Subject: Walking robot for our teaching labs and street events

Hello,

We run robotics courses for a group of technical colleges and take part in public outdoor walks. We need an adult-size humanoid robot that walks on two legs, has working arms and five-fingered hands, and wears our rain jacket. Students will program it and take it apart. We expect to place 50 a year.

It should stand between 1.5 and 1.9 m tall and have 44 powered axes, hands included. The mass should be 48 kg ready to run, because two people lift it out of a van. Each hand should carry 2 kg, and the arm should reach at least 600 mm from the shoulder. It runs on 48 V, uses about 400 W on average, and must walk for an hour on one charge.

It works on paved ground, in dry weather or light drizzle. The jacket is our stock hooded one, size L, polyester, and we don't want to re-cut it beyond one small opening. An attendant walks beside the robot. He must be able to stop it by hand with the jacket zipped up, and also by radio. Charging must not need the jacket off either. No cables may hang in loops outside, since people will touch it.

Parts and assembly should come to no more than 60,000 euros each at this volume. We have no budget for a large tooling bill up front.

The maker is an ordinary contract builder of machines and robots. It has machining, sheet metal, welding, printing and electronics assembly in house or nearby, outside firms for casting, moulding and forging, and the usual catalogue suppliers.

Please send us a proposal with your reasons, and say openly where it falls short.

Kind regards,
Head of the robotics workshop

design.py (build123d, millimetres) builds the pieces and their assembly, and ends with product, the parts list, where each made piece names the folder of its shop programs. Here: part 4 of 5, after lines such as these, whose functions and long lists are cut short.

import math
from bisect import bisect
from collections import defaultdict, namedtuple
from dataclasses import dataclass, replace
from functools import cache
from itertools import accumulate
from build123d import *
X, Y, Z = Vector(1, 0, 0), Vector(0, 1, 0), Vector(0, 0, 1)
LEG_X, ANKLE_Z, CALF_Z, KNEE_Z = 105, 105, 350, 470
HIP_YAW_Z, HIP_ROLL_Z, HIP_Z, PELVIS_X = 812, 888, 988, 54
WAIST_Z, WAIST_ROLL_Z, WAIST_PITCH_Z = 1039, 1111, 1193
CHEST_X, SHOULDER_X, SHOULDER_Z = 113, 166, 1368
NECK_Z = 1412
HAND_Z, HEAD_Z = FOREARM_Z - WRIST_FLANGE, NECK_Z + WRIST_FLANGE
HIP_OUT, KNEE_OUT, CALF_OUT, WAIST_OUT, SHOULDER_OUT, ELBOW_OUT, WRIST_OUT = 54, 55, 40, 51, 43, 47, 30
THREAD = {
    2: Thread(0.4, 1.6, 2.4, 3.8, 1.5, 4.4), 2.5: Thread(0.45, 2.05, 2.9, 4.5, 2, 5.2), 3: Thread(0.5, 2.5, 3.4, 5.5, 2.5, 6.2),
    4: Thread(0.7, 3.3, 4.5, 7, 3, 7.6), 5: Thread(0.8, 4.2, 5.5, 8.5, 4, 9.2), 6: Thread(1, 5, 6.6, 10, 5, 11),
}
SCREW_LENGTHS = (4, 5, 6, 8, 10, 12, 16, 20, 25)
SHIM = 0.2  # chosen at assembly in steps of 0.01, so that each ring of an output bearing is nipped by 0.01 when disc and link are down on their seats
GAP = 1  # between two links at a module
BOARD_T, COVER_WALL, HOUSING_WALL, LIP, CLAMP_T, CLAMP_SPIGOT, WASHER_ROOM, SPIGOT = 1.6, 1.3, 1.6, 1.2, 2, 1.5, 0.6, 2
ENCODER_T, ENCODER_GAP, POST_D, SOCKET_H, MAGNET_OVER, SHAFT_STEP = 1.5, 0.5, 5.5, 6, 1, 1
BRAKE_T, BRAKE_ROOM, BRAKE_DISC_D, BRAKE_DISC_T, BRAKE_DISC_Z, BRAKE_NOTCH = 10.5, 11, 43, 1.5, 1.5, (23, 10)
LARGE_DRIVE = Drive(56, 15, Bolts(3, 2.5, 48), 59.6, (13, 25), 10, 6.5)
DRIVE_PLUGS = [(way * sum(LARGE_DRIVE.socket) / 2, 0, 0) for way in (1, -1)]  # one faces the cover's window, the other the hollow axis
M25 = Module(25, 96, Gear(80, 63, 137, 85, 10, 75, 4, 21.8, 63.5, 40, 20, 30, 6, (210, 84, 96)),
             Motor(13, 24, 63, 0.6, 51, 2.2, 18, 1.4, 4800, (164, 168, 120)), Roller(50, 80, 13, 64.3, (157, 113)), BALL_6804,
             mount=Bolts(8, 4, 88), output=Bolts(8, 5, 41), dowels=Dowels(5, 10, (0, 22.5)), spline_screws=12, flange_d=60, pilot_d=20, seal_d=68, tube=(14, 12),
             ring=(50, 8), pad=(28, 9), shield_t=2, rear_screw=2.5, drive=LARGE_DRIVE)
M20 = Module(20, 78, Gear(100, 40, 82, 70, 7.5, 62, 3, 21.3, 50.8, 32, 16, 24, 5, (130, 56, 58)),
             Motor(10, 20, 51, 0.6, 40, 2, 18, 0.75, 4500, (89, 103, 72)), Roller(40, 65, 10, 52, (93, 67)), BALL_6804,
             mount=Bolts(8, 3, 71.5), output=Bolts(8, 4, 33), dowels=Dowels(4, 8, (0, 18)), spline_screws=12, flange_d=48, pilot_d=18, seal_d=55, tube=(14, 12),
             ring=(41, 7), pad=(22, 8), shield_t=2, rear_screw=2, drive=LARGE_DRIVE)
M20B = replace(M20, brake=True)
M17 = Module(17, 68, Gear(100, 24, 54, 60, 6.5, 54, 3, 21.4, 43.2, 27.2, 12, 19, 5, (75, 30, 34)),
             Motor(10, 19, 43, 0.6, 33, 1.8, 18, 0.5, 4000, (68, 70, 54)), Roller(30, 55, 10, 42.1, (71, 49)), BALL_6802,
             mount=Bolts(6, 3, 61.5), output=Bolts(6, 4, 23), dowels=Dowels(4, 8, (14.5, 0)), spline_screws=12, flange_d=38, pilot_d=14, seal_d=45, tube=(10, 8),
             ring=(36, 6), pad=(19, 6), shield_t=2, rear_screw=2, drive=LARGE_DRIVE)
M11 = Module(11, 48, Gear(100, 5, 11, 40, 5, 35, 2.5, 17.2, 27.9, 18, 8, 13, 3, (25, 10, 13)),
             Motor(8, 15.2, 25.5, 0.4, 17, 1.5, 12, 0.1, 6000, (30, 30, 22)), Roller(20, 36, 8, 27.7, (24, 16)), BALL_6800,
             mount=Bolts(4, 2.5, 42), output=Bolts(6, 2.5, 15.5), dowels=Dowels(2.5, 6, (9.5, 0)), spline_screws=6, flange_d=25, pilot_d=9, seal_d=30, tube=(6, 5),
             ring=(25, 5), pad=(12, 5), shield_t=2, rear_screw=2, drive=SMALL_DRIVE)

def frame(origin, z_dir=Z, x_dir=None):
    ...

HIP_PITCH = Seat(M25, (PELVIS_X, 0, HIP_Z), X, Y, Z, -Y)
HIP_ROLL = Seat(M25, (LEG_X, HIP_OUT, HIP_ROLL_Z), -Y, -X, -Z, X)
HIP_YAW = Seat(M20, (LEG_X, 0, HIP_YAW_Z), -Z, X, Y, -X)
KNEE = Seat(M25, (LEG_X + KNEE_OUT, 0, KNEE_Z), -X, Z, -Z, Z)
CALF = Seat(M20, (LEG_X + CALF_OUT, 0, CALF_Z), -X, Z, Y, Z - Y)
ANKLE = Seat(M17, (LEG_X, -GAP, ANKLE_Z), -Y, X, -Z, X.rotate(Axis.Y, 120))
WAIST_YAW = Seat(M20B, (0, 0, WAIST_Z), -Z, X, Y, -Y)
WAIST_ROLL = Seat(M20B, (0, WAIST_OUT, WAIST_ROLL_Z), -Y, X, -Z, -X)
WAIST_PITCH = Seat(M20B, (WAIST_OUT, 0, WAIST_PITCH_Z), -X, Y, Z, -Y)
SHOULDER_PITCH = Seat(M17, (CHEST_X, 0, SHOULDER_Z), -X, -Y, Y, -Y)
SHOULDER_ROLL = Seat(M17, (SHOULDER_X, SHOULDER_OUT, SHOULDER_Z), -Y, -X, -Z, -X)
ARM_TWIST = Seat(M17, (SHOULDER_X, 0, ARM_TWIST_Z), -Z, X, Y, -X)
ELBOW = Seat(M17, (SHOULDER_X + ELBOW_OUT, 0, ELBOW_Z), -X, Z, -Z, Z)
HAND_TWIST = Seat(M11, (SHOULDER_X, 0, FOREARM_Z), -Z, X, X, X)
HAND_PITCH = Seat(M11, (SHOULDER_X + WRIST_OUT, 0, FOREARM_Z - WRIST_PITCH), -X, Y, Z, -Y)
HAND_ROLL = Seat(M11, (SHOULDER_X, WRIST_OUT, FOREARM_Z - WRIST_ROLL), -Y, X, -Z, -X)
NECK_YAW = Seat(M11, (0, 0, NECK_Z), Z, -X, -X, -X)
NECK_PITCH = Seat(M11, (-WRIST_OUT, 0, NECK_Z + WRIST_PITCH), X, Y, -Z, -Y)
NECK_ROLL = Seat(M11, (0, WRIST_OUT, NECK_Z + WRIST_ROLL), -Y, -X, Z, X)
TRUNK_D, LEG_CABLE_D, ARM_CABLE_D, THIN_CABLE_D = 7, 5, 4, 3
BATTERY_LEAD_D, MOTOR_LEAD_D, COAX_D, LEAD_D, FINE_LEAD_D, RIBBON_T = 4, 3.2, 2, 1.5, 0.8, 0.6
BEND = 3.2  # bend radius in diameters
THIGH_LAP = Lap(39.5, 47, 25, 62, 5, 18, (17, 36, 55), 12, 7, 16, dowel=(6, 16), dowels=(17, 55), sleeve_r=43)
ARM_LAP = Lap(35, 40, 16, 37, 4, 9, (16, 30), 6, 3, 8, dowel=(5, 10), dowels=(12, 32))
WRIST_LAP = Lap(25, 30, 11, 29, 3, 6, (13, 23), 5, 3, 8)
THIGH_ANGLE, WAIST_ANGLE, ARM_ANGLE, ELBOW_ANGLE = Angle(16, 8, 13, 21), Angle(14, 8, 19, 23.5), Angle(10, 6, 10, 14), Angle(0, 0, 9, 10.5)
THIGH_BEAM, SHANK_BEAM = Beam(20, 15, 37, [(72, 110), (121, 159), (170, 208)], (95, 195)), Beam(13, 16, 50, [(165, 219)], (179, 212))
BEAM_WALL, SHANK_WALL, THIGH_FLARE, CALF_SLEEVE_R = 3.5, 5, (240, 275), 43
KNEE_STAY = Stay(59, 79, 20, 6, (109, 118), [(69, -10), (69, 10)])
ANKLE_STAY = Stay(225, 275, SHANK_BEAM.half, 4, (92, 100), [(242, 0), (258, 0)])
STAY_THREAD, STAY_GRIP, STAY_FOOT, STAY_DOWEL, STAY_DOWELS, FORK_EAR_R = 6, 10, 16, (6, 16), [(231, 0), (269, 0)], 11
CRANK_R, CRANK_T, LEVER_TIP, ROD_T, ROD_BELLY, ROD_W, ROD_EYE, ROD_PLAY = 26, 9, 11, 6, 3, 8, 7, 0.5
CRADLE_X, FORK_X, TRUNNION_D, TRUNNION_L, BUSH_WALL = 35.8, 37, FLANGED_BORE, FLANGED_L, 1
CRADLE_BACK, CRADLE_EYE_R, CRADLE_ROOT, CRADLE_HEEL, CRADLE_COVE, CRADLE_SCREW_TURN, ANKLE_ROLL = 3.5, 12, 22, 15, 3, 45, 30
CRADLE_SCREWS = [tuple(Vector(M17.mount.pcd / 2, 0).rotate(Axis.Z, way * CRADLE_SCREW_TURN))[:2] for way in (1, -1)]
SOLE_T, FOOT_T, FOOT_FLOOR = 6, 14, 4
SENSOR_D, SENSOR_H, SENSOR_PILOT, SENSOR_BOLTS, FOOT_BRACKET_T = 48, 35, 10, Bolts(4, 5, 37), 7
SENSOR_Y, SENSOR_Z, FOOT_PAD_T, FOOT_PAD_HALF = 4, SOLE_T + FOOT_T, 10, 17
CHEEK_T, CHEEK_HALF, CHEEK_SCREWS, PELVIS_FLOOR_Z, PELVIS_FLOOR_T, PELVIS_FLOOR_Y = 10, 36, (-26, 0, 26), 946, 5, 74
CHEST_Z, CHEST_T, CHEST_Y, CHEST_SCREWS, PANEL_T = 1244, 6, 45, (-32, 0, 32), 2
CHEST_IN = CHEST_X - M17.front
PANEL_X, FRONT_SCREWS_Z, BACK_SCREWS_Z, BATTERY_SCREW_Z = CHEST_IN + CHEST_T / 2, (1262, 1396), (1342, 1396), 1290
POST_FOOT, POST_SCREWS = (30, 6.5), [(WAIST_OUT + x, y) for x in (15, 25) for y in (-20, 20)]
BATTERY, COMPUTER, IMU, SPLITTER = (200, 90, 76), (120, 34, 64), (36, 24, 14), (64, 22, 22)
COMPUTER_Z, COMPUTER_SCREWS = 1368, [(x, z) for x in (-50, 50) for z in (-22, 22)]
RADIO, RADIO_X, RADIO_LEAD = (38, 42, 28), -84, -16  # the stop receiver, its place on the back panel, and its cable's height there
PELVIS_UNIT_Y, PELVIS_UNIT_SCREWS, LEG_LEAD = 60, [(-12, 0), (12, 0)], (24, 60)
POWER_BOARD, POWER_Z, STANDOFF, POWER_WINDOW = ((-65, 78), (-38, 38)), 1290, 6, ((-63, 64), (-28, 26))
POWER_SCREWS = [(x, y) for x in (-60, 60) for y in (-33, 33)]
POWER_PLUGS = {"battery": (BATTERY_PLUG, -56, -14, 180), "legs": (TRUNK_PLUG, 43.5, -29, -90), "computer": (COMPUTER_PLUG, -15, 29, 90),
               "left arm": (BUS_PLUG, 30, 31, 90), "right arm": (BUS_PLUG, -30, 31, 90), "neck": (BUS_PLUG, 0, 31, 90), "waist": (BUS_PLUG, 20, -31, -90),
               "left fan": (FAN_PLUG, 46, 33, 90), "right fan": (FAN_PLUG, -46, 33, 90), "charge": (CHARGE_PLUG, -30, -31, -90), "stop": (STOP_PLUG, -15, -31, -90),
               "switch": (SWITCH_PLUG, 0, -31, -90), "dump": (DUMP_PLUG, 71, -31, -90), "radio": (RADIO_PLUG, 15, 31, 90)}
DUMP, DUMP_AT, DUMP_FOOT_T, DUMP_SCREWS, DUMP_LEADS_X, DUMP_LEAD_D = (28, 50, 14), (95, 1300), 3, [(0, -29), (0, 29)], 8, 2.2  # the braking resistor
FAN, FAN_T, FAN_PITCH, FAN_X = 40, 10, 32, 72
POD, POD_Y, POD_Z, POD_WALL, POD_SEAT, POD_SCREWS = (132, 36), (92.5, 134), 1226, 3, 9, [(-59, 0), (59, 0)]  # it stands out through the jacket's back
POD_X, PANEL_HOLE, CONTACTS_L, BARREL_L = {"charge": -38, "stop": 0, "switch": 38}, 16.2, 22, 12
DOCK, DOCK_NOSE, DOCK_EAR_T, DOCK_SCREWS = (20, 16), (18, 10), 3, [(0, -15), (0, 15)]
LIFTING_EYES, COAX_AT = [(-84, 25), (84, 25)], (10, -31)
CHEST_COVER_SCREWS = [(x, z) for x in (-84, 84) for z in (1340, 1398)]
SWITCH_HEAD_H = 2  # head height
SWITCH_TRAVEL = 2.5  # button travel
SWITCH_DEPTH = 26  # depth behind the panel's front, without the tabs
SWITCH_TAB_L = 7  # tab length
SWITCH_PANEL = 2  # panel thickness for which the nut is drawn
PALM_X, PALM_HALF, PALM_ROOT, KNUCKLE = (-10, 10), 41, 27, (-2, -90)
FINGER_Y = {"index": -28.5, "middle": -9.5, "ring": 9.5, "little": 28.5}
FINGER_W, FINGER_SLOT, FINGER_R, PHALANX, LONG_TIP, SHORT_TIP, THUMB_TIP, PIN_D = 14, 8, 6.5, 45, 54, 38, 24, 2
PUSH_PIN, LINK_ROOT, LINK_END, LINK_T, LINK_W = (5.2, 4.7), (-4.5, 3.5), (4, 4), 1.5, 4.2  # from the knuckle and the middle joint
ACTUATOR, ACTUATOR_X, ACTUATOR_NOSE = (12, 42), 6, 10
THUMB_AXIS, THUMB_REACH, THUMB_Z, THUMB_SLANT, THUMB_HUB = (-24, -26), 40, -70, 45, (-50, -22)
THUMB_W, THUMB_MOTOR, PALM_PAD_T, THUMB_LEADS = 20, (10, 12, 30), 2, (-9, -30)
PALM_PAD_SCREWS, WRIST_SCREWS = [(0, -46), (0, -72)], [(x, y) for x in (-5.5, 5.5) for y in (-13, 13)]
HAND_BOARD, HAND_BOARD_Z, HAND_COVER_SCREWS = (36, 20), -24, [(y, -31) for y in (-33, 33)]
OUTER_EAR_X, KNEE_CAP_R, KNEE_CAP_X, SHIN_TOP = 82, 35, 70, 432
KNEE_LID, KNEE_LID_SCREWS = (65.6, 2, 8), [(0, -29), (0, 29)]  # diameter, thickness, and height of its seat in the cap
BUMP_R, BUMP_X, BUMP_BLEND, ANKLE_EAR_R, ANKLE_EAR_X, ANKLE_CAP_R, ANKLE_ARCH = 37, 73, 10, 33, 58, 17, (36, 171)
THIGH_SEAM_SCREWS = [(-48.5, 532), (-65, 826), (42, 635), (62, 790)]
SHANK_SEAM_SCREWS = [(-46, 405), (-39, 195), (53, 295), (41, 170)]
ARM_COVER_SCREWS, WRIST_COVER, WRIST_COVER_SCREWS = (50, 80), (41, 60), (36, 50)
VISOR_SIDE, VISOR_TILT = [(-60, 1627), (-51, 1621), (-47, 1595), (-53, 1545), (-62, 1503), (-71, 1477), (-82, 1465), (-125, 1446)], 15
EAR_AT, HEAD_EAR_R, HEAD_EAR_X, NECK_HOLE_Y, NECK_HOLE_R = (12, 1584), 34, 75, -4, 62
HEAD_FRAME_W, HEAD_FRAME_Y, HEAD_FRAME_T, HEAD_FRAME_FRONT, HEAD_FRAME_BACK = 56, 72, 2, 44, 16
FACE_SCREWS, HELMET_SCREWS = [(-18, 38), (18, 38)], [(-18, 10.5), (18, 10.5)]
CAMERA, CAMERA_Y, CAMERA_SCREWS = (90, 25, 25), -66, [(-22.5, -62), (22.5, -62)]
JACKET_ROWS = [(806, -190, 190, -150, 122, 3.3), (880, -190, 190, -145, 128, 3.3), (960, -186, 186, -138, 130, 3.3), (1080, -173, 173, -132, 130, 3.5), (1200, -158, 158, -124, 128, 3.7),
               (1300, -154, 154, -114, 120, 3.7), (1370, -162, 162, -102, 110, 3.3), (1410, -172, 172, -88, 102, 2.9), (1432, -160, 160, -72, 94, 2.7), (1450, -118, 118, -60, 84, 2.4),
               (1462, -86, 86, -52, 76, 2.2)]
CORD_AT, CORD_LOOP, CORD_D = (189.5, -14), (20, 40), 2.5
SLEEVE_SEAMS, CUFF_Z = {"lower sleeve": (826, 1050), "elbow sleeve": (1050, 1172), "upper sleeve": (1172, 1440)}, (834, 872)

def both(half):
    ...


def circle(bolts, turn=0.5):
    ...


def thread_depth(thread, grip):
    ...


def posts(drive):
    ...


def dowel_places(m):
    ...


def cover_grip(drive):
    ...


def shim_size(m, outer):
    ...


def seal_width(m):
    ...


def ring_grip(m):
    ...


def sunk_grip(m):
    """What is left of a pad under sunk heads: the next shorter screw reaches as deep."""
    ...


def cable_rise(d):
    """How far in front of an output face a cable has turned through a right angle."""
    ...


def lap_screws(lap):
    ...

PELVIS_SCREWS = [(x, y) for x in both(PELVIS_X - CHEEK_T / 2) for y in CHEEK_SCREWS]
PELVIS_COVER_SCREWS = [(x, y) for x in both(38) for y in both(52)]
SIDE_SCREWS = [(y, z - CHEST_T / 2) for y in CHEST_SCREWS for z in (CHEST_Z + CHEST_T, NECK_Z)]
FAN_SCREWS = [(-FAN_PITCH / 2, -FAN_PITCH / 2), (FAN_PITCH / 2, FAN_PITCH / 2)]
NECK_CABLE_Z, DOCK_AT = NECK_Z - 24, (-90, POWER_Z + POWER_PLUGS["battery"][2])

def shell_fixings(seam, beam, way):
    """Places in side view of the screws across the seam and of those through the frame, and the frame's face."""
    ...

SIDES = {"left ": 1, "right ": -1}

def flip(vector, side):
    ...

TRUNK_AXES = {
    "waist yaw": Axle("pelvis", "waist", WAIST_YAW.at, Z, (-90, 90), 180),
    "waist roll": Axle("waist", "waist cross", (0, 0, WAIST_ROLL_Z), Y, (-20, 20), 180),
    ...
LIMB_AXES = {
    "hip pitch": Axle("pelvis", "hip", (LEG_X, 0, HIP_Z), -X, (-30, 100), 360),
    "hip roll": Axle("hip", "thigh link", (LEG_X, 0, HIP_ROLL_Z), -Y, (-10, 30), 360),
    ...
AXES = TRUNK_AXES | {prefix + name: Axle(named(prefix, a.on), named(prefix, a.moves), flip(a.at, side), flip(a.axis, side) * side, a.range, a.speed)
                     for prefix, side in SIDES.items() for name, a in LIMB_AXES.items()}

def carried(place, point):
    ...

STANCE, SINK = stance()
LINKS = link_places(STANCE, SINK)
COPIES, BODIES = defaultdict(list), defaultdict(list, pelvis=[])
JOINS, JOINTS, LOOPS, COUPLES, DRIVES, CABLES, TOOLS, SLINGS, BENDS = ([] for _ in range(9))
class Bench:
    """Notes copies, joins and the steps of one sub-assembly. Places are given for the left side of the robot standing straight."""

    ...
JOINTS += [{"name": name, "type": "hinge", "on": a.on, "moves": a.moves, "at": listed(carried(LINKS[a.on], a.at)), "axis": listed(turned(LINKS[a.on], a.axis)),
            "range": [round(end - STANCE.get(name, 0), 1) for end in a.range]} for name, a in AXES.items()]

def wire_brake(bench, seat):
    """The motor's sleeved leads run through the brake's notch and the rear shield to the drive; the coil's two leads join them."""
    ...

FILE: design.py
def fit_module(bench, joint, seat, output=None, journal=False):
    """Builds a module on the bench beside, and screws it into the ring of the link in hand. Gives its cover."""
    m, case, axle, rotor = seat.m, seat.case, AXES[bench.prefix + joint], joint + " rotor"
    plain = (TRUNK_AXES | LIMB_AXES)[joint]
    output = output or (plain.moves if bench.body == plain.on else plain.on)
    rear, front, size, ball, large = case.z_dir, -case.z_dir, m.size, m.ball.name, m.drive is LARGE_DRIVE
    ring, pad, cradle = seat.ring, seat.pad, seat is ANKLE
    bench.joint(rotor, bench.body, rotor, case.offset(m.stack_z).origin, plain.axis * (1 if bench.body == plain.on else -1))
    unit, spindle, drive = bench.aside(), bench.aside(), bench.aside()

    def bearing(at, z, way, onto):
        rings = [at.copy(f"Bearing {ball} inner ring", case.offset(z), rotor), at.copy(f"Bearing {ball} outer ring", case.offset(z))]
        at.step(rings, way)
        JOINS.append([rings[0], onto, "press"])
        return rings[1]

    housing = unit.put(f"Housing {m.name}", ring if cradle else case)
    rollers = [unit.copy(f"Output bearing {size} outer ring", case.offset(m.roller_z)), unit.copy(f"Output bearing {size} inner ring", pad.offset(m.roller_z), output)]
    unit.step(rollers, front)
    flange = unit.put(f"Output flange {size}", pad, front, output)
    JOINS.extend([[rollers[0], housing, "press"], [rollers[1], flange, "press"]])
    unit.dowels(m.dowels[:2], pad, dowel_places(m), front, flange, output)
    unit.put(f"Inner shim {size}", pad.offset(m.clamp_z), rear, output)
    unit.put(f"Clamp disc {size}", pad.offset(m.clamp_z + SHIM), rear, output)
    cup = unit.put(f"Flexspline {size}", pad.offset(m.cup_z), rear, output)
    unit.screws(m.boss.thread, m.boss_grip, pad, circle(m.boss, 0), m.cup_z + m.boss_t, 1, output)
    tube = unit.put(f"Cable tube {m.name}", pad.offset(m.roller_z), rear, output, (flange, "press"))
    unit.put(f"Circular spline {size}", case.offset(m.spline_z), rear)

    shaft = spindle.put(f"Rotor shaft {m.name}", case, body=rotor)
    magnets = spindle.put(f"Motor rotor {size}", case.offset(m.stack_z - MAGNET_OVER), rear, rotor, (shaft, "glue"))
    if m.brake:
        spindle.put("Brake hub", case.offset(m.brake_z), rear, rotor, (shaft, "press"))
    loose_ring = bearing(spindle, m.ball_z[1], rear, shaft)
    spindle.put(f"Front shield {size}", case.offset(m.shield_z), front, join=(bearing(spindle, m.ball_z[0], front, shaft), "press"))
    wave = spindle.put(f"Wave generator {size}", case.offset(m.spline_z), front, rotor, (shaft, "press"))
    unit.fit(joint + " spindle", spindle, rear)
    unit.screws(m.gear.screw, m.gear.width + m.shield_t, case, circle(m.spline), m.shield_z + m.shield_t, 1)
    stator = unit.copy(f"Motor stator {size}", case.offset(m.stack_z))
    unit.step([stator, unit.copy(f"Motor windings {size}", case.offset(m.stack_z))], rear)
    JOINS.append([stator, housing, "glue"])
    if m.brake:
        unit.put("Brake spacer", case.offset(m.stack_z + m.motor.stack), rear)
        brake = [unit.copy("Brake magnet", case.offset(m.brake_z)), unit.copy("Brake disc", case.offset(m.brake_z + BRAKE_DISC_Z), rotor)]
        unit.step(brake, rear)
        JOINS.append([brake[0], housing, "glue"])
        wire_brake(bench, seat)
    unit.put(f"Wave washer {ball}", case.offset(m.ball_z[1] + m.ball.width), rear)
    unit.put(f"Rear shield {size}", case.offset(m.rear), rear, join=(loose_ring, "glue"))  # bonded under the washer's preload
    if not journal:
        unit.screws(m.rear_screw, m.shield_t, case, circle(m.rear_bolts), m.back, 1)
    unit.put(f"Motor encoder ring {m.ball.bore}", case.offset(m.encoder_z[0]), rear, rotor, (shaft, "glue"))
    unit.put(f"Output encoder ring {m.ball.bore}", case.offset(m.encoder_z[1]), rear, output, (tube, "glue"))

    board = drive.put("Drive board" if large else "Micro drive", case.offset(m.board_z))
    drive.put(f"Encoder reader {m.ball.bore}", case.offset(m.encoder_z[2]), front, join=(board, "solder"))
    if large:
        for x, y, turn in DRIVE_PLUGS:
            drive.put("Bus connector", Plane(case.location * Pos(x, y, m.board_z + BOARD_T) * Rot(0, 0, turn)), rear, join=(board, "solder"))
        drive.put("Heat pad", case.offset(m.board_z + BOARD_T), rear, join=(board, "glue"))
    unit.fit(joint + " drive", drive, rear)
    board_screws = [(x, y * bench.side) for x, y in posts(m.drive)]
    if journal:
        unit.screws(m.drive.bolts.thread, BOARD_T, case, board_screws, m.board_z + BOARD_T, 1)
        cover = unit.put("Knee journal", case.offset(m.back), rear)
        unit.screws(m.rear_screw, m.shield_t + 2, case, circle(m.rear_bolts), m.back + 2, 1)
    else:
        cover = unit.put("Drive cover" if large else "Micro drive cover", case.offset(m.board_z + BOARD_T), rear)
        unit.screws(m.drive.bolts.thread, cover_grip(m.drive), case, board_screws, m.length - m.drive.bolts.thread, 1)

    holder, back = bench.holder, CRADLE_BACK * cradle
    bench.put(f"Outer shim {size}", ring.offset(m.roller_z - SHIM), rear)
    bench.fit(joint + " module", unit, rear)
    bench.screws(m.mount.thread, ring_grip(m) + back, ring, circle(m.mount) + CRADLE_SCREWS * cradle, GAP - back + m.mount.thread, -1)
    bench.put(f"Output seal {size}", ring.offset(GAP + 0.3), front, join=(holder, "press"), travel=20)
    COUPLES.append({"follows": bench.prefix + rotor, "drive": bench.prefix + ("ankle crank" if output == "crank" else joint), "ratio": -m.gear.ratio, "between": [wave, cup], "unit": True})
    DRIVES.append({"joint": bench.prefix + joint, "by": [stator, magnets], "rated": m.gear.rated, "peak": m.gear.peak, "speed": axle.speed, "brake": m.brake})
    return cover


def hold(bench, piece, plane, way=None):
    """Takes a link in hand whose rings get modules next."""
    bench.holder = bench.put(piece, plane, way)
    return bench.holder


def bolt_pad(bench, seat, grip=None):
    m = seat.m
    grip = grip or m.pad[1]
    reach = thread_depth(m.output.thread, m.pad[1]) - THREAD[m.output.thread].pitch
    bench.screws(m.output.thread, grip, seat.pad, circle(m.output), -grip, -1, length=max(n for n in SCREW_LENGTHS if n <= grip + reach))


def hold_twist_ring(bench, piece, seat, lap):
    ring, (d, length) = hold(bench, piece, seat.ring), lap.dowel
    for z in lap.dowels:
        bench.put(f"Pin {d}x{length}", frame(seat.ring.from_local_coords((lap.inner + 0.5, 0, z)), seat.ring.x_dir), seat.ring.x_dir, join=(ring, "press"))


def bolt_lap(bench, seat, lap):
    plane = frame(seat.at, seat.ring.x_dir, seat.ring.y_dir)
    bench.screws(lap.thread, lap.grip, plane, lap_screws(lap), lap.outer + lap.grip, 1, length=lap.screw)


def bolt_stay(bench, stay):
    bench.screws(STAY_THREAD, STAY_GRIP, KNEE.pad, stay.screws, SHANK_BEAM.inner - STAY_GRIP, -1)


def window(seat, body):
    """The outer connector of a module's drive."""
    return body, seat.case.from_local_coords((seat.m.drive.socket[1], 0, seat.m.socket_z))


def beside(seat, body, reach):
    return body, seat.case.from_local_coords((reach, 0, seat.m.socket_z))


def through(seat, body, output, d, rise=None, shift=0):
    """From the inner connector through the tube to the corner in front of the output."""
    m, at = seat.m, seat.case.from_local_coords
    mouth, play = -m.drive.socket[0], (m.tube[1] - d) / 2 - 0.1
    corner = min(max(mouth + BEND * d, -play), play)
    dip = max(mouth + BEND * d - corner, 0)
    return [(body, at((mouth, 0, m.socket_z))), (body, at((corner, 0, m.socket_z - dip))), (body, at((corner, 0, m.stack_z))), (output, at((shift, 0, -(rise or cable_rise(d)))))]


def round_angle(first, first_body, link, second, second_body, d, angle):
    """From one drive to the next, over a link that joins their two outputs."""
    a, b = through(first, first_body, link, d, angle.rise), through(second, second_body, link, d, angle.rise)
    return [*a, (link, a[-1][1] + second.case.z_dir * (b[-1][1] - a[-1][1]).dot(second.case.z_dir)), *b[::-1]]

def round_cross(first, second, body):
    """From one drive to the next, on a link that holds both housings."""
    a, b = window(first, body), window(second, body)
    return [a, (body, a[1] + first.case.x_dir * (b[1] - a[1]).dot(first.case.x_dir)), (body, b[1] + second.case.x_dir * (a[1] - b[1]).dot(second.case.x_dir)), b]


def fit_shells(leg, limb, seam, beam, way):
    knee = frame((LEG_X, 0, KNEE_Z))
    side_view, (seam, frame_screws, face) = frame(knee.origin, X, Y), shell_fixings(seam, beam, way)
    for half, out in (("outer", X), ("inner", -X)):
        shell = leg.aside()
        lower = shell.put(leg.handed(f"{limb} shell {half} lower"), knee)
        upper = shell.put(leg.handed(f"{limb} shell {half} upper"), knee, Z, join=(lower, "glue"))
        if (limb, half) == ("shank", "outer"):
            shell.put("Ankle cap", frame((LEG_X + ANKLE_EAR_X, 0, ANKLE_Z), X), X, join=(lower, "glue"))
            shell.put("Knee cap", frame(knee.origin + X * KNEE_CAP_X, X, -Z), X, join=(upper, "glue"))
        leg.fit(f"{limb} shell {half}", shell, out, 90)
        if half == "outer":
            leg.screws(0, 0, side_view, frame_screws, face - BEAM_WALL, -1)
    leg.screws(0, 0, side_view, seam, -2.5, -1)


def build_foot(leg):
    foot, floor, sensor = leg.aside("foot"), frame((LEG_X, 0, 0), Z, X * leg.side), frame((LEG_X, SENSOR_Y, SENSOR_Z))
    plate = foot.put("Foot plate", floor.offset(SOLE_T))
    foot.put("Force sensor", sensor, Z)
    foot.screws(SENSOR_BOLTS.thread, FOOT_BRACKET_T, sensor, circle(SENSOR_BOLTS), -FOOT_BRACKET_T, -1)
    foot.put("Sole", floor, -Z, join=(plate, "glue"))
    bracket = foot.put("Foot bracket", ANKLE.pad, Z)
    foot.put("Cable grommet", ANKLE.pad.offset(-CRADLE_BACK - FOOT_PAD_T), Y, join=(bracket, "press"))
    foot.screws(SENSOR_BOLTS.thread, FOOT_BRACKET_T, sensor, circle(SENSOR_BOLTS), SENSOR_H + FOOT_BRACKET_T, 1)
    ankle = leg.aside("ankle")
    cradle = hold(ankle, "Ankle cradle", ANKLE.ring)
    ankle.put("Rod pin", frame((LEG_X + CRADLE_X, CRANK_R, ANKLE_Z), X), -X, join=(cradle, "press"))
    cover = fit_module(ankle, "ankle roll", ANKLE)
    ankle.put("Drive tape", ANKLE.case.offset(M17.back), -Y, join=(cover, "glue"))
    ankle.body = "foot"
    ankle.fit("foot", foot, Y)
    bolt_pad(ankle, ANKLE, CRADLE_BACK + FOOT_PAD_T)
    return ankle


def build_shank(leg):
    shank, at = leg.aside("shank"), lambda x, y, z: Vector(LEG_X + x, y, z)
    top, low = at(CALF_OUT + CRANK_T + ROD_PLAY, CRANK_R, CALF_Z), at(CRADLE_X + ROD_PLAY, CRANK_R, ANKLE_Z)
    shank.joint("ankle crank", "shank", "crank", CALF.at, -X)
    shank.joint("ankle rod", "crank", "rod", top, -X)
    shank.loop("rod", "ankle", low, X)
    swing = STANCE[leg.prefix + "ankle pitch"]
    crank = Location(flip(CALF.at, leg.side), -X, swing) * Pos(-flip(CALF.at, leg.side))
    LINKS[leg.prefix + "crank"] = shank.link() * crank
    LINKS[leg.prefix + "rod"] = shank.link() * Pos(carried(crank, flip(top, leg.side)) - flip(top, leg.side))
    JOINTS[-1]["at"], LOOPS[-1]["at"] = shank.point(top, "rod"), shank.point(low, "rod")

    outer = hold(shank, "Shank frame", KNEE.pad)
    shank.put("Ankle bush", frame(at(FORK_X, 0, ANKLE_Z), -X, Z), -X, join=(outer, "press"))
    fit_module(shank, "ankle pitch", CALF, "crank")
    shank.body = "crank"
    crank = shank.aside()
    arm = crank.put("Ankle crank", CALF.pad)
    crank.put("Rod pin", frame(top - X * ROD_PLAY, X), -X, join=(arm, "press"))
    shank.fit("crank", crank, X)
    bolt_pad(shank, CALF, sunk_grip(M20))
    shank.body = "shank"
    shank.fit("ankle", build_foot(leg), -X)
    stay = shank.aside()
    inner = stay.put("Ankle stay", KNEE.pad)
    stay.put("Ankle bush", frame(at(-FORK_X, 0, ANKLE_Z), X, Z), X, join=(inner, "press"))
    stay.dowels(STAY_DOWEL, KNEE.pad.offset(SHANK_BEAM.inner), STAY_DOWELS, X, inner)
    shank.fit("ankle stay", stay, -X)
    bolt_stay(shank, ANKLE_STAY)
    rod = shank.aside("rod")
    bar = rod.put("Ankle rod", frame(low, X, Z))
    for eye in (top, low):
        rod.put("Rod bush", frame(eye, X), X, join=(bar, "press"))
    shank.fit("rod", rod, X)
    for eye, body in ((top, "crank"), (low, "ankle")):
        shank.put("Circlip", frame(eye + X * (ROD_T + ROD_PLAY), X), X, body)
    return shank


def build_leg(prefix):
    leg, at = Bench(prefix, "hip"), lambda x, y, z: Vector(LEG_X + x, y, z)
    hold(leg, leg.handed("hip link"), HIP_PITCH.ring)
    fit_module(leg, "hip pitch", HIP_PITCH)
    fit_module(leg, "hip roll", HIP_ROLL)
    leg.body = "pelvis"
    leg.put("Pelvis cheek", HIP_PITCH.pad, -X)
    bolt_pad(leg, HIP_PITCH, sunk_grip(M25))

    top = leg.aside("thigh")
    hold_twist_ring(top, "Thigh ring", HIP_YAW, THIGH_LAP)
    fit_module(top, "hip yaw", HIP_YAW)
    top.body = "thigh link"
    top.put("Thigh link", HIP_ROLL.pad, Z)
    bolt_pad(top, HIP_YAW)
    thigh = leg.aside("thigh")
    hold(thigh, "Thigh frame", KNEE.ring)
    journal = fit_module(thigh, "knee", KNEE, journal=True)
    thigh.fit("thigh top", top, -X)
    bolt_lap(thigh, HIP_YAW, THIGH_LAP)
    fit_shells(thigh, "thigh", THIGH_SEAM_SCREWS, THIGH_BEAM, 1)
    far_side = KNEE.pad.offset(KNEE_STAY.plate[0])
    rings = [thigh.copy("Bearing 6804 inner ring", far_side), thigh.copy("Bearing 6804 outer ring", far_side, "shank")]
    thigh.step(rings, -X)
    JOINS.append([rings[0], journal, "press"])
    thigh.body = "shank"
    thigh.fit("shank", build_shank(leg), X)
    bolt_pad(thigh, KNEE, sunk_grip(M25))
    thigh.put("Knee stay", KNEE.pad, -X, join=(rings[1], "press"))
    bolt_stay(thigh, KNEE_STAY)
    fit_shells(thigh, "shank", SHANK_SEAM_SCREWS, SHANK_BEAM, -1)
    cap = frame((LEG_X + KNEE_CAP_X, 0, KNEE_Z), X, -Z)
    thigh.put("Knee lid", cap.offset(KNEE_LID[2]), X)
    thigh.screws(0, 0, cap, KNEE_LID_SCREWS, KNEE_LID[1] + KNEE_LID[2], 1)
    leg.body = "thigh link"
    leg.fit("thigh", thigh, Y)
    bolt_pad(leg, HIP_ROLL)

    d, out = LEG_CABLE_D, KNEE_OUT + cable_rise(LEG_CABLE_D)
    inside = PELVIS_X - CHEEK_T - 3
    leg.cable(d, *through(HIP_PITCH, "hip", "pelvis", d, PELVIS_X - inside), ("pelvis", (inside, 32, HIP_Z)), ("pelvis", (*LEG_LEAD, HIP_Z)), ("pelvis", (*LEG_LEAD, PELVIS_FLOOR_Z)))
    leg.cable(d, *round_cross(HIP_PITCH, HIP_ROLL, "hip"))
    leg.cable(d, *round_angle(HIP_ROLL, "hip", "thigh link", HIP_YAW, "thigh", d, THIGH_ANGLE))
    leg.cable(d, window(HIP_YAW, "thigh"), beside(HIP_YAW, "thigh", 44), ("thigh", at(-40, 0, 565)), beside(KNEE, "thigh", 40), window(KNEE, "thigh"))
    calf, ankle = beside(CALF, "shank", 50), through(ANKLE, "ankle", "ankle", d, CRADLE_BACK + FOOT_PAD_T + cable_rise(d))
    leg.cable(d, *through(KNEE, "thigh", "shank", d), ("shank", at(out, 0, 432)), ("shank", at(68, -20, 420)), ("shank", at(61, calf[1].Y + 4, 406)),
              ("shank", at(48, calf[1].Y, calf[1].Z)), calf, window(CALF, "shank"), finish="grey rubber")
    leg.cable(d, *through(CALF, "shank", "shank", d), ("shank", at(CALF_OUT + cable_rise(d), 0, 326)), ("shank", at(46, -28, 292)), ("shank", at(16, -32, 278)),
              ("shank", at(-8, -16, 270)), ("shank", at(-2, ankle[-1][1].Y, 252)), ("shank", at(0, 24, 180)),
              ankle[-1], ("ankle", at(0, -M17.cup_z, ANKLE_Z)), *ankle[-2::-1])
    leg.cable(THIN_CABLE_D, window(ANKLE, "ankle"), beside(ANKLE, "ankle", 37), ("ankle", at(0, -98, 56)), ("foot", at(0, -98, SENSOR_Z + 12)),
              ("foot", at(0, SENSOR_Y - SENSOR_D / 2, SENSOR_Z + 12)))
    return leg


def build_finger(hand, name, base, carrier, knuckle, slant, tip, bend, way):
    """An actuator pushes the first segment; a link from the hand curls the second."""
    at, across = knuckle.from_local_coords, knuckle.y_dir
    spot = lambda point, drop=0: at((point[0], 0, point[1] - drop))
    pin = lambda centre, length: frame(centre - across * length / 2, across)
    first, second, link, rod = (f"{name} {part}" for part in ("phalanx", "tip", "link", "rod"))
    push = Plane(knuckle.location * Rot(0, -slant, 0))
    hand.joint(name, base, first, knuckle.origin, across, range=[0, bend])
    hand.joint(second, first, second, spot((0, 0), PHALANX), across)
    hand.joint(link, base, link, spot(LINK_ROOT), across)
    hand.joint(rod, base, rod, spot(PUSH_PIN), -push.z_dir, "slide")
    hand.loop(link, second, spot(LINK_END, PHALANX), across)
    hand.loop(rod, first, spot(PUSH_PIN), across, type="slot", along=hand.way(push.x_dir))

    finger = hand.aside()
    end = finger.put(tip, knuckle.offset(-PHALANX), body=second)
    finger.put("Finger link", frame(knuckle.origin + across * LINK_T / 2, -across, knuckle.x_dir) if hand.side > 0 else
               frame(knuckle.origin - across * LINK_T / 2, across, knuckle.x_dir), Z, link)
    finger.put("Pin 2x6", pin(spot(LINK_END, PHALANX), 6), across, second, (end, "glue"))
    phalanx = finger.put("Finger phalanx", knuckle, knuckle.x_dir, first)
    finger.put("Pin 2x14", pin(spot((0, 0), PHALANX), FINGER_W), across, first, (phalanx, "press"))
    actuator = [finger.copy("Finger actuator case", Plane(push.location * Pos(ACTUATOR_X, 0, ACTUATOR_NOSE)), base),
                finger.copy("Finger actuator rod", Plane(push.location * Pos(ACTUATOR_X, 0, push.to_local_coords(spot(PUSH_PIN)).Z)), rod)]
    finger.step(actuator, push.z_dir)
    finger.put("Pin 2x14", pin(spot(PUSH_PIN), FINGER_W), across, first, (phalanx, "press"))
    hand.fit(name, finger, push.x_dir, way)
    JOINS.append([actuator[0], carrier, "glue"])
    DRIVES.append({"joint": hand.prefix + name, "by": actuator, "rated": 0.4, "peak": 0.55, "speed": 100})  # 80 N on a lever of 5.2 to 7
    return end


def build_hand(prefix):
    hand, wrist = Bench(prefix, "hand"), frame((SHOULDER_X, 0, HAND_Z))
    at, side_view = wrist.from_local_coords, frame(wrist.origin, X, Y)
    palm = hand.put("Palm", wrist)
    for name, y in FINGER_Y.items():
        build_finger(hand, name + " finger", "hand", palm, frame(at((KNUCKLE[0], y, KNUCKLE[1]))), 0, "Short fingertip" if name == "little" else "Long fingertip", 85, 60)
    for x, z in ((0, 0), LINK_ROOT):
        hand.put("Knuckle pin", frame(at((KNUCKLE[0] + x, 1 - PALM_HALF, KNUCKLE[1] + z)), Y), Y, join=(palm, "press"))
    floor = KNUCKLE[0] + ACTUATOR_X - ACTUATOR[0] / 2 - 4
    hand.put("Hand controller", frame(at((floor, 0, HAND_BOARD_Z)), X, Y * hand.side), X, join=(palm, "glue"))
    hand.put("Hand back", wrist, X)
    hand.screws(2.5, 2, side_view, HAND_COVER_SCREWS, PALM_X[1] + 2, 1)

    knuckle = frame(at((THUMB_AXIS[0] - THUMB_REACH, THUMB_AXIS[1], THUMB_Z)), Z, -X)
    hand.joint("thumb swing", "hand", "thumb base", at((*THUMB_AXIS, THUMB_HUB[0])), Z, range=[0, 90])
    thumb = hand.aside("thumb base")
    base = thumb.put("Thumb base", knuckle)
    build_finger(thumb, "thumb", "thumb base", base, knuckle, THUMB_SLANT, "Thumb tip", 45, 60)
    for x, z in ((0, 0), LINK_ROOT):
        thumb.put("Pin 2x20", frame(knuckle.from_local_coords((x, THUMB_W / 2, z)), Y), Y, join=(base, "glue"))
    ball = hand.aside()
    pad = ball.put(hand.handed("palm pad"), wrist)
    ball.fit("thumb base", thumb, -X)
    nose = frame(at((*THUMB_AXIS, THUMB_HUB[0] - 1.5)), Z, -X)
    motor = [ball.copy("Thumb motor", nose), ball.copy("Thumb motor shaft", nose, "thumb base")]
    ball.step(motor, -Z)
    JOINS.extend([[motor[0], pad, "glue"], [motor[1], base, "glue"]])
    DRIVES.append({"joint": prefix + "thumb swing", "by": motor, "rated": 0.15, "peak": 0.4, "speed": 180})
    ball.put("Pin 2x14", frame(at((*THUMB_AXIS, THUMB_HUB[1] - 5))), Z, join=(pad, "glue"))
    hand.fit("palm pad", ball, -X)
    hand.screws(2.5, PALM_PAD_T, side_view, PALM_PAD_SCREWS, PALM_X[0] - PALM_PAD_T, -1)
    hand.put("Hand link", HAND_ROLL.pad, Z)
    hand.screws(3, M11.pad[1], wrist, WRIST_SCREWS, M11.pad[1], 1)
    TOOLS.append({"on": pad, "at": hand.point(at((PALM_X[0] - PALM_PAD_T, 8, -70))), "payload_kg": 2})

    tail, high, board = KNUCKLE[1] + ACTUATOR_NOSE + ACTUATOR[1], PALM_X[1] - 3, HAND_BOARD_Z - 9.5
    for y in FINGER_Y.values():
        hand.cable(RIBBON_T, ("hand", at((high, math.copysign(6, y), board))), ("hand", at((high, y, board - 1))), ("hand", at((high, y, tail))))
    y, z = THUMB_LEADS
    start = [("hand", at((floor, y, z))), ("hand", at((THUMB_AXIS[0], y, z)))]
    low = THUMB_HUB[0] - 1.5 - THUMB_MOTOR[2]
    to_motor = [*start, ("hand", at((THUMB_AXIS[0], y - 5, low + 0.7))), ("hand", at((THUMB_AXIS[0], THUMB_AXIS[1] + THUMB_MOTOR[1] / 2, low + 0.7)))]
    hand.cable(RIBBON_T, *to_motor)
    hand.leads(FINE_LEAD_D, X - Y / 2, *to_motor, apart=1.6)
    slant = Plane(knuckle.location * Rot(0, -THUMB_SLANT, 0)).from_local_coords
    hand.cable(RIBBON_T, *start, ("hand", at((THUMB_AXIS[0] - 10, y - 2, THUMB_HUB[1] + 4))), ("thumb base", slant((23, 0, 48))), ("thumb base", slant((ACTUATOR_X + ACTUATOR[0] / 2, 0, 48))))
    return hand


def build_wrist(bench, joints, seats, bodies):
    """Twist, pitch and roll of a wrist or of the neck. Gives the twist ring with its module, and what is screwed to its tab."""
    (twist, pitch, roll), (tube, cross) = seats, bodies
    ring = bench.aside(tube)
    hold(ring, "Wrist ring", twist.ring)
    fit_module(ring, joints[0], twist)
    end = bench.aside(cross)
    hold(end, bench.handed("wrist cross"), pitch.ring)
    fit_module(end, joints[1], pitch)
    fit_module(end, joints[2], roll)
    plate = bench.aside(tube)
    plate.put("Forearm plate", pitch.pad)
    plate.fit(joints[0] + " ring", ring, -twist.ring.x_dir)
    bolt_lap(plate, twist, WRIST_LAP)
    plate.put("Twist cover", twist.ring, twist.ring.z_dir)
    plate.screws(3, 3, frame(twist.at, twist.ring.x_dir, twist.ring.y_dir), [(0, z) for z in WRIST_COVER_SCREWS], WRIST_LAP.outer + WRIST_LAP.plate_t + 3, 1)
    plate.fit(joints[1] + " cross", end, pitch.case.z_dir)
    bolt_pad(plate, pitch)
    d = THIN_CABLE_D
    bench.cable(d, window(twist, tube), beside(twist, tube, WRIST_OUT + cable_rise(d)), *through(pitch, cross, tube, d)[::-1])
    bench.cable(d, *round_cross(pitch, roll, cross))
    return plate


def build_arm(prefix):
    """From the arm link down; the shoulder's two modules are on the chest by then."""
    forearm = build_wrist(Bench(prefix), ("wrist twist", "wrist pitch", "wrist roll"), (HAND_TWIST, HAND_PITCH, HAND_ROLL), ("forearm", "wrist"))
    forearm.body = "hand"
    forearm.fit("hand", build_hand(prefix), Y)
    bolt_pad(forearm, HAND_ROLL)
    forearm.body = "elbow link"
    forearm.put("Elbow link", ELBOW.pad, Z)
    bolt_pad(forearm, HAND_TWIST)

    arm = Bench(prefix, "upper arm")
    top = arm.aside()
    hold_twist_ring(top, "Arm ring", ARM_TWIST, ARM_LAP)
    fit_module(top, "arm twist", ARM_TWIST)
    hold(arm, "Upper arm plate", ELBOW.ring)
    fit_module(arm, "elbow", ELBOW)
    arm.fit("arm ring", top, -X)
    bolt_lap(arm, ARM_TWIST, ARM_LAP)
    arm.put("Upper arm cover", frame(ARM_TWIST.at), Z)
    arm.screws(3, 3, frame(ARM_TWIST.at, X, Y), [(0, -z) for z in ARM_COVER_SCREWS], ARM_LAP.outer + ARM_LAP.plate_t + 3, 1)
    arm.body = "arm link"
    arm.put("Arm link", SHOULDER_ROLL.pad, Z)
    bolt_pad(arm, ARM_TWIST)
    arm.body = "elbow link"
    arm.fit("forearm", forearm, X)
    bolt_pad(arm, ELBOW)

    d, thin = ARM_CABLE_D, THIN_CABLE_D
    out = through(SHOULDER_PITCH, "chest", "shoulder", d)
    arm.cable(d, *out, beside(SHOULDER_ROLL, "shoulder", SHOULDER_X - out[-1][1].X), window(SHOULDER_ROLL, "shoulder"))
    arm.cable(d, *round_angle(SHOULDER_ROLL, "shoulder", "arm link", ARM_TWIST, "upper arm", d, ARM_ANGLE))
    arm.cable(d, window(ARM_TWIST, "upper arm"), beside(ARM_TWIST, "upper arm", 38), beside(ELBOW, "upper arm", 45), window(ELBOW, "upper arm"))
    arm.cable(thin, *round_angle(ELBOW, "upper arm", "elbow link", HAND_TWIST, "forearm", thin, ELBOW_ANGLE))
    out, level = through(HAND_ROLL, "wrist", "hand", thin), HAND_Z + cable_rise(thin)
    arm.cable(thin, *out, ("hand", (SHOULDER_X, out[-1][1].Y, level)), ("hand", (SHOULDER_X, 0, level)), ("hand", (SHOULDER_X, 0, HAND_Z + HAND_BOARD_Z + HAND_BOARD[1] / 2)))
    return arm


FRONT, BACK = frame((0, -CHEST_Y, 0), -Y, X), frame((0, CHEST_Y, 0), Y, -X)
POWER = frame((0, -CHEST_Y - PANEL_T - STANDOFF, POWER_Z), -Y, X)


def power_plug(name):
    """A connector of the power board, and the point at which its cable starts."""
    plug, x, y, turn = POWER_PLUGS[name]
    plane = Plane(POWER.location * Pos(x, y, BOARD_T) * Rot(0, 0, turn))
    return plane, plane.from_local_coords((plug.size[0] / 2, 0, 3.8))


def build_chest():
    chest = Bench(body="chest")
    chest.put("Chest floor", frame((0, 0, CHEST_Z + CHEST_T)))
    chest.put("Chest post", WAIST_PITCH.pad, -Z)
    chest.screws(4, POST_FOOT[1], Plane.XY, POST_SCREWS, CHEST_Z - POST_FOOT[1], -1, length=12)
    neck = build_wrist(Bench(), ("neck yaw", "neck pitch", "neck roll"), (NECK_YAW, NECK_PITCH, NECK_ROLL), ("neck", "neck cross"))
    neck.body = "chest"
    neck.put("Chest top", frame(NECK_YAW.at), -Z)
    bolt_pad(neck, NECK_YAW, CHEST_T)
    for prefix, side in SIDES.items():
        wall, screws = Bench(prefix, "chest"), frame((0, 0, 0), X * side, Y * side)
        hold(wall, wall.handed("chest side"), SHOULDER_PITCH.ring)
        fit_module(wall, "shoulder pitch", SHOULDER_PITCH)
        chest.fit(prefix + "chest side", wall, X * side)
        if side > 0:
            chest.fit("neck", neck, -X)
        chest.screws(3, 3, screws, SIDE_SCREWS, CHEST_IN + 3, 1)

    chest.put("Front panel", frame((0, -CHEST_Y, CHEST_Z), -Y, X), -Y)
    chest.screws(3, PANEL_T, FRONT, [(x, z) for x in both(PANEL_X) for z in FRONT_SCREWS_Z], PANEL_T, 1)
    for x, y in POWER_SCREWS:
        chest.put("Board spacer", Plane(POWER.location * Pos(x, y, -STANDOFF)), -Y)
    power = chest.aside()
    board = power.put("Power board", POWER)
    for name, (plug, *_) in POWER_PLUGS.items():
        power.put(plug.piece, power_plug(name)[0], -Y, join=(board, "solder"))
    chest.fit("power board", power, -Y)
    chest.screws(3, 0, POWER, POWER_SCREWS, BOARD_T, 1, length=10)
    for x in both(FAN_X):
        fan = Plane(FRONT.location * Pos(x, SHOULDER_Z, PANEL_T))
        chest.put("Fan", fan, -Y)
        chest.screws(3, 0, fan, FAN_SCREWS, FAN_T, 1, length=12)
    dock = Plane(FRONT.location * Pos(*DOCK_AT, PANEL_T))
    chest.put("Battery dock", dock, -Y)
    chest.screws(3, 0, dock, DOCK_SCREWS, DOCK_EAR_T, 1, length=5)
    resistor = Plane(FRONT.location * Pos(*DUMP_AT, PANEL_T))
    chest.put("Braking resistor", resistor, -Y)
    chest.screws(3, 0, resistor, DUMP_SCREWS, DUMP_FOOT_T, 1, length=5)
    back, panel = chest.aside(), frame((0, CHEST_Y, COMPUTER_Z), Y, -X)
    back.put("Back panel", panel)
    back.put("Computer", panel.offset(PANEL_T), Y)
    back.screws(3, PANEL_T, panel, COMPUTER_SCREWS, 0, -1)
    radio = Plane(panel.location * Pos(RADIO_X, 0, PANEL_T))
    back.put("Radio receiver", radio, Y)
    back.screws(3, PANEL_T, radio, PELVIS_UNIT_SCREWS, -PANEL_T, -1)
    chest.fit("back panel", back, Y)
    chest.screws(3, PANEL_T, BACK, [(x, z) for x in both(PANEL_X) for z in BACK_SCREWS_Z], PANEL_T, 1)
    return chest


def wire_trunk(robot):
    on = lambda body, *points: [(body, p) for p in points]
    start = lambda name: power_plug(name)[1]
    level = lambda name, z: on("chest", start(name), (start(name).X, start(name).Y, z))
    for prefix, side in SIDES.items():
        robot.cable(ARM_CABLE_D, *level(prefix + "arm", SHOULDER_Z), ("chest", flip(window(SHOULDER_PITCH, "chest")[1], side)))
        fan = start(prefix + "fan")
        robot.leads(LEAD_D, X, *on("chest", fan, fan + Z * 5, (side * (FAN_X - 12), fan.Y + 4, fan.Z + 15), (side * (FAN_X - 12), fan.Y + 4, SHOULDER_Z - FAN / 2)))
    robot.cable(LEG_CABLE_D, *level("computer", COMPUTER_Z - 10), ("chest", (start("computer").X, CHEST_Y + PANEL_T, COMPUTER_Z - 10)))
    height = COMPUTER_Z + RADIO_LEAD  # the receiver's cable passes behind the left shoulder's module
    robot.cable(THIN_CABLE_D, *level("radio", height), *on("chest", (start("radio").X, 35, height), (-RADIO_X, 35, height), (-RADIO_X, CHEST_Y + PANEL_T, height)))
    for name, x in POD_X.items():
        tail = POD_Y[1] - {"charge": BARREL_L, "stop": POD_WALL + CONTACTS_L, "switch": SWITCH_DEPTH + SWITCH_TAB_L}[name]
        robot.cable(ARM_CABLE_D, *level(name, CHEST_Z - 5), *on("chest", (start(name).X, 30, CHEST_Z - 5), (x, 75, POD_Z), (x, tail, POD_Z)))
    plug = start("battery")
    robot.leads(BATTERY_LEAD_D, Z, *on("chest", plug, (DOCK_AT[0] + DOCK[0] / 2, plug.Y, plug.Z)))
    plug, x = start("dump"), DUMP_AT[0] + DUMP_LEADS_X
    for way, colour in ((1, "red"), (-1, "black")):
        out = 0.6 * DUMP_LEAD_D * way
        loop = [(plug.X + out, plug.Z), (plug.X + out, plug.Z - 12 + out), (x - out, plug.Z - 12 + out), (x - out, DUMP_AT[1] - DUMP[1] / 2)]
        robot.cable(DUMP_LEAD_D, *on("chest", *((u, plug.Y, z) for u, z in loop)), finish=colour + " rubber")
    d = THIN_CABLE_D
    robot.cable(d, *level("neck", NECK_CABLE_Z), *through(NECK_YAW, "neck", "chest", d, NECK_Z - NECK_CABLE_Z)[::-1])
    x, y = COAX_AT  # the camera's cable hangs in a loop in front of the neck
    robot.cable(COAX_D, *on("head", (-x, CAMERA_Y, HEAD_Z - CAMERA[2]), (-x, CAMERA_Y, HEAD_Z - 42), (-4 * x, CAMERA_Y - 6, HEAD_Z - 72)),
                *on("chest", (x, y - 2, NECK_Z + 72), (x, y, NECK_Z + 40), (x, y, COMPUTER_Z + 6), (x, CHEST_Y + PANEL_T, COMPUTER_Z + 6)), finish="black rubber")

    # The waist's own chain and the trunk to the legs lie side by side in the three tubes.
    aside, rise = BEND * d - LARGE_DRIVE.socket[0], WAIST_ANGLE.rise
    pitch = through(WAIST_PITCH, "waist cross", "chest", d, 18, aside)
    robot.cable(d, *level("waist", WAIST_PITCH_Z - 8), ("chest", (pitch[-1][1].X, start("waist").Y, WAIST_PITCH_Z - 8)), *pitch[::-1])
    robot.cable(d, *round_cross(WAIST_ROLL, WAIST_PITCH, "waist cross"))
    roll, yaw = through(WAIST_ROLL, "waist cross", "waist", d, rise, aside), through(WAIST_YAW, "pelvis", "waist", d, rise, aside)
    robot.cable(d, *roll, ("waist", (-aside, WAIST_OUT + rise, WAIST_Z + rise)), *yaw[::-1])
    socket = window(WAIST_YAW, "pelvis")
    robot.cable(d, socket, ("pelvis", (0, IMU[1] / 2 - PELVIS_UNIT_Y, socket[1].Z)))
    behind, low = WAIST_OUT - M20B.length - rise + 3, PELVIS_FLOOR_Z - SPLITTER[2] - rise
    robot.cable(TRUNK_D, *level("legs", WAIST_PITCH_Z), *on("chest", (86, -46, WAIST_PITCH_Z), (86, -2, WAIST_PITCH_Z)),
                *on("waist cross", (behind, -2, WAIST_PITCH_Z), (behind, behind, WAIST_ROLL_Z + 20), (-2, behind, WAIST_ROLL_Z)),
                *on("waist", (-2, WAIST_OUT + rise, WAIST_ROLL_Z), (-2, WAIST_OUT + rise, WAIST_Z + rise), (0, -2, WAIST_Z + rise)),
                *on("pelvis", (0, -2, low), (0, PELVIS_UNIT_Y, low), (0, PELVIS_UNIT_Y, low + rise)), finish="black rubber")


def fit_head(robot):
    flange, screws = frame((0, 0, HEAD_Z)), frame((0, 0, HEAD_Z), Y, -X)
    robot.body = "head"
    head = robot.aside()
    head.put("Head frame", flange)
    head.put("Hand link", NECK_ROLL.pad, -Z)
    head.screws(3, M11.pad[1], flange, WRIST_SCREWS, -M11.pad[1], -1, length=8)
    robot.fit("head", head, Y)
    bolt_pad(robot, NECK_ROLL)
    robot.put("Depth camera", frame((0, CAMERA_Y, HEAD_Z)), -Y)
    robot.screws(3, HEAD_FRAME_T, flange, CAMERA_SCREWS, HEAD_FRAME_T, 1, length=6)
    face = robot.aside()
    helmet = face.put("Helmet front", flange)
    face.put("Visor window", flange, (-Y).rotate(Axis.X, VISOR_TILT), join=(helmet, "glue"))
    robot.fit("face", face, -Y)
    robot.screws(0, 0, screws, FACE_SCREWS, HEAD_FRAME_T - HEAD_FRAME_Y, 1)
    robot.put("Helmet back", flange, Y)
    robot.screws(3, 3, screws, HELMET_SCREWS, HEAD_FRAME_Y + 3, 1, length=6)
    for way in (X, -X):
        robot.put("Ear cap", frame((way.X * HEAD_EAR_X, *EAR_AT), way), way, join=(helmet, "glue"))


def dress(robot):
    """The jacket hangs on the shoulders. Its sleeves fold at the elbows, and the shoulders press them aside."""
    robot.body = "chest"
    jacket = robot.copy("Jacket", frame((0, 0, SHOULDER_Z)))
    garment = [jacket]
    JOINS.append([jacket, "Chest cover front-1", "rests"])
    for prefix in SIDES:
        arm, shoulder = Bench(prefix), frame((SHOULDER_X, 0, SHOULDER_Z))
        lower, elbow, upper = (arm.copy(arm.handed(part), shoulder, body) for part, body in zip(SLEEVE_SEAMS, ("elbow link", "elbow link", "upper arm")))
        JOINS.extend([[lower, elbow, "sew"], [elbow, upper, "sew"], [upper, next(c for c in BODIES[prefix + "upper arm"] if c.startswith("Upper arm cover")), "rests"]])
        SLINGS.append([elbow, prefix + "elbow link", prefix + "upper arm"])
        BENDS.extend([upper, copy] for copy in BODIES[prefix + "shoulder"] if copy.startswith("Shoulder link"))
        garment += [lower, elbow, upper]
    robot.steps.append({"put": garment, "in_place": "opened"})
    (x, y), (width, drop), hem = CORD_AT, CORD_LOOP, JACKET_ROWS[0][0]
    robot.cable(CORD_D, *(("chest", (x, y + v, hem - z)) for v, z in ((-2, 0), (-width / 2, drop), (width / 2, drop), (2, 0))), finish="black fabric")
    robot.put("Start number", frame((0, 0, SHOULDER_Z)), -Y, join=(jacket, "sew"))

def build_robot():
    robot, floor = Bench(body="pelvis"), frame((0, 0, PELVIS_FLOOR_Z))
    hold(robot, "Pelvis top", WAIST_YAW.ring)
    fit_module(robot, "waist yaw", WAIST_YAW)
    for prefix, side in SIDES.items():
        robot.fit(prefix + "leg", build_leg(prefix), X * side)
    robot.screws(4, 3, Plane.XY, PELVIS_SCREWS, WAIST_Z - M20.front + 3, 1)
    under = robot.aside()
    under.put("Pelvis floor", floor)
    for piece, y in (("Inertial unit", -PELVIS_UNIT_Y), ("Bus splitter", PELVIS_UNIT_Y)):
        unit = frame((0, y, PELVIS_FLOOR_Z), -Z)
        under.put(piece, unit, -Z)
        under.screws(3, PELVIS_FLOOR_T, unit, PELVIS_UNIT_SCREWS, -PELVIS_FLOOR_T, -1)
    robot.fit("pelvis floor", under, -Z, 40)
    robot.screws(4, PELVIS_FLOOR_T, floor, PELVIS_SCREWS, 0, -1)
    for way in (1, -1):
        robot.put("Pelvis cover", frame(floor.origin + Z * PELVIS_FLOOR_T, Z, X * way), Y * way)
    robot.screws(0, 0, floor, PELVIS_COVER_SCREWS, 2, -1)

    robot.body = "waist"
    robot.put("Waist link", WAIST_ROLL.pad, Z)
    bolt_pad(robot, WAIST_YAW)
    cross = robot.aside("waist cross")
    hold(cross, "Waist cross", WAIST_ROLL.ring)
    fit_module(cross, "waist roll", WAIST_ROLL)
    fit_module(cross, "waist pitch", WAIST_PITCH)
    robot.fit("waist cross", cross, -Y)
    bolt_pad(robot, WAIST_ROLL)
    robot.body = "chest"
    robot.fit("chest", build_chest(), X, 250)
    bolt_pad(robot, WAIST_PITCH)
    for prefix in SIDES:
        side = Bench(prefix, "shoulder")
        side.steps = robot.steps
        hold(side, "Shoulder link", SHOULDER_PITCH.pad, X)
        bolt_pad(side, SHOULDER_PITCH)
        fit_module(side, "shoulder roll", SHOULDER_ROLL)
        side.body = "arm link"
        side.fit("arm", build_arm(prefix), Y, 250)
        bolt_pad(side, SHOULDER_ROLL)
    robot.put("Chest cover front", frame((0, 0, SHOULDER_Z)), -Y)
    back = robot.aside()
    back.put("Chest cover back", frame((0, 0, SHOULDER_Z)))
    pod, seat = back.aside(), frame((0, POD_Y[0], POD_Z), Y)
    pod.put("Switch pod", seat)
    pod.joint("main switch", "chest", "switch button", (POD_X["switch"], POD_Y[1] + SWITCH_HEAD_H, POD_Z), -Y, "slide", range=[0, SWITCH_TRAVEL])
    for name, head, behind, drawn_for in (("charge", ["Charging socket"], "Charging socket nut", 0), ("stop", ["Stop button head"], "Stop button contacts", 0),
                                          ("switch", ["Main switch body", "Main switch button"], "Main switch nut", SWITCH_PANEL)):
        hole = frame((POD_X[name], POD_Y[1], POD_Z), Y)
        pod.step([pod.copy(piece, hole, "switch button" if piece == "Main switch button" else None) for piece in head], Y)
        pod.put(behind, hole.offset(drawn_for - POD_WALL), -Y)
    back.fit("switch pod", pod, Y)
    back.screws(0, 0, seat, POD_SCREWS, -2.5, -1)
    robot.fit("chest cover back", back, Y)
    for face in (FRONT, BACK):
        robot.screws(3, 3, face, CHEST_COVER_SCREWS, PANEL_T + 3, 1, length=6)
    robot.step([robot.copy("Eye bolt", frame((x, y, NECK_Z))) for x, y in LIFTING_EYES], Z, 40)
    robot.put("Battery", frame((0, 0, CHEST_Z + CHEST_T)), Y, travel=200)
    robot.put("Battery hatch", frame((0, 0, SHOULDER_Z)), Y)
    robot.screws(3, PANEL_T + 3, BACK, [(x, BATTERY_SCREW_Z) for x in both(PANEL_X)], PANEL_T + 3, 1)
    fit_head(robot)
    wire_trunk(robot)
    dress(robot)
    return robot.steps


# ================================================================ Parts list
def made(material, finish):
    return {"material": material, "finish": finish}


def bought(name, material, finish, grams, threads=()):
    return {"bought": name, "material": material, "finish": finish, "grams": grams} | ({"threads": list(threads)} if threads else {})


def female(points, thread, start, end):
    return [{"male": False, "d": thread, "pitch": THREAD[thread].pitch, "from": [x, y, start], "to": [x, y, end]} for x, y in points]


LINK_ALLOY, BRIGHT, DARK = made("aluminium 7075-T6", "aluminium"), made("aluminium 6061-T6", "aluminium"), made("aluminium 6061-T6", "#3a3b3d paint")
STEEL = made("alloy steel 42CrMo4", "blackened steel")
GREY, WHITE, BLACK = (made("resin", colour + " paint") for colour in ("#505355", "#f1f2ee", "#141416"))
GARMENT, YELLOW = "hooded rain jacket, size L, polyester", "#e6b422 fabric"


def module_pieces(m):
    gear, motor, roller, ball, size = m.gear, m.motor, m.roller, m.ball, m.size
    reducer = f"strain wave reducer, cup component set {size} with large bore, {gear.ratio} to 1, {gear.rated} N m"
    torque_motor = f"frameless torque motor {gear.od} x {motor.stack}, bore {motor.bore}, {motor.torque} N m continuous, 48 V, wound for {motor.rpm} rpm, with thermistor"
    bearing = f"crossed roller bearing {roller.bore} x {roller.od} x {roller.width}, sealed"
    encoder = f"dual absolute magnetic encoder, off axis, for shaft {ball.bore} and tube {m.tube[0]}, 17 bit"
    return {
        f"Housing {m.name}": LINK_ALLOY, f"Output flange {size}": LINK_ALLOY, f"Clamp disc {size}": STEEL, f"Rotor shaft {m.name}": LINK_ALLOY,
        f"Cable tube {m.name}": BRIGHT, f"Front shield {size}": BRIGHT, f"Rear shield {size}": BRIGHT,
        f"Circular spline {size}": bought(reducer, "cast iron", "grey steel", gear.grams[0]),
        f"Flexspline {size}": bought(reducer, "alloy steel", "bright steel", gear.grams[1]),
        f"Wave generator {size}": bought(reducer, "bearing steel", "bright steel", gear.grams[2]),
        f"Motor stator {size}": bought(torque_motor, "laminated silicon steel", "steel", motor.grams[0]),
        f"Motor windings {size}": bought(torque_motor, "copper, potted", "copper", motor.grams[1]),
        f"Motor rotor {size}": bought(torque_motor, "steel ring with neodymium magnets", "nickel", motor.grams[2]),
        f"Output bearing {size} outer ring": bought(bearing, "bearing steel", "ground steel", roller.grams[0]),
        f"Output bearing {size} inner ring": bought(bearing, "bearing steel", "ground steel", roller.grams[1]),
        **{f"{side} shim {size}": bought(f"precision shim ring {bore} x {od} x {SHIM}, from a set of 0.1 to 0.4", "stainless spring steel", "stainless steel", round((od ** 2 - bore ** 2) / 800, 1))
           for side, (bore, od) in (("Inner", shim_size(m, False)), ("Outer", shim_size(m, True)))},
        f"Output seal {size}": bought(f"slim shaft seal {m.flange_d} x {m.seal_d} x {seal_width(m)}, NBR", "rubber NBR", "black rubber", round(m.seal_d ** 2 / 1200, 1)),
        f"Bearing {ball.name} inner ring": {"bought": f"BEARING {ball.name}"}, f"Bearing {ball.name} outer ring": {"bought": f"BEARING {ball.name}"},
        f"Wave washer {ball.name}": bought(f"wave spring washer for bearing {ball.name}, 1.6 high when free", "spring steel", "blackened steel", ball.bore / 40),
        f"Motor encoder ring {ball.bore}": bought(encoder, "steel with bonded ferrite", "blackened steel", ball.bore * 0.3),
        f"Output encoder ring {ball.bore}": bought(encoder, "steel with bonded ferrite", "blackened steel", ball.bore * 0.15),
        f"Encoder reader {ball.bore}": bought(encoder, "FR4", "blue plastic", ball.bore / 10),
    }
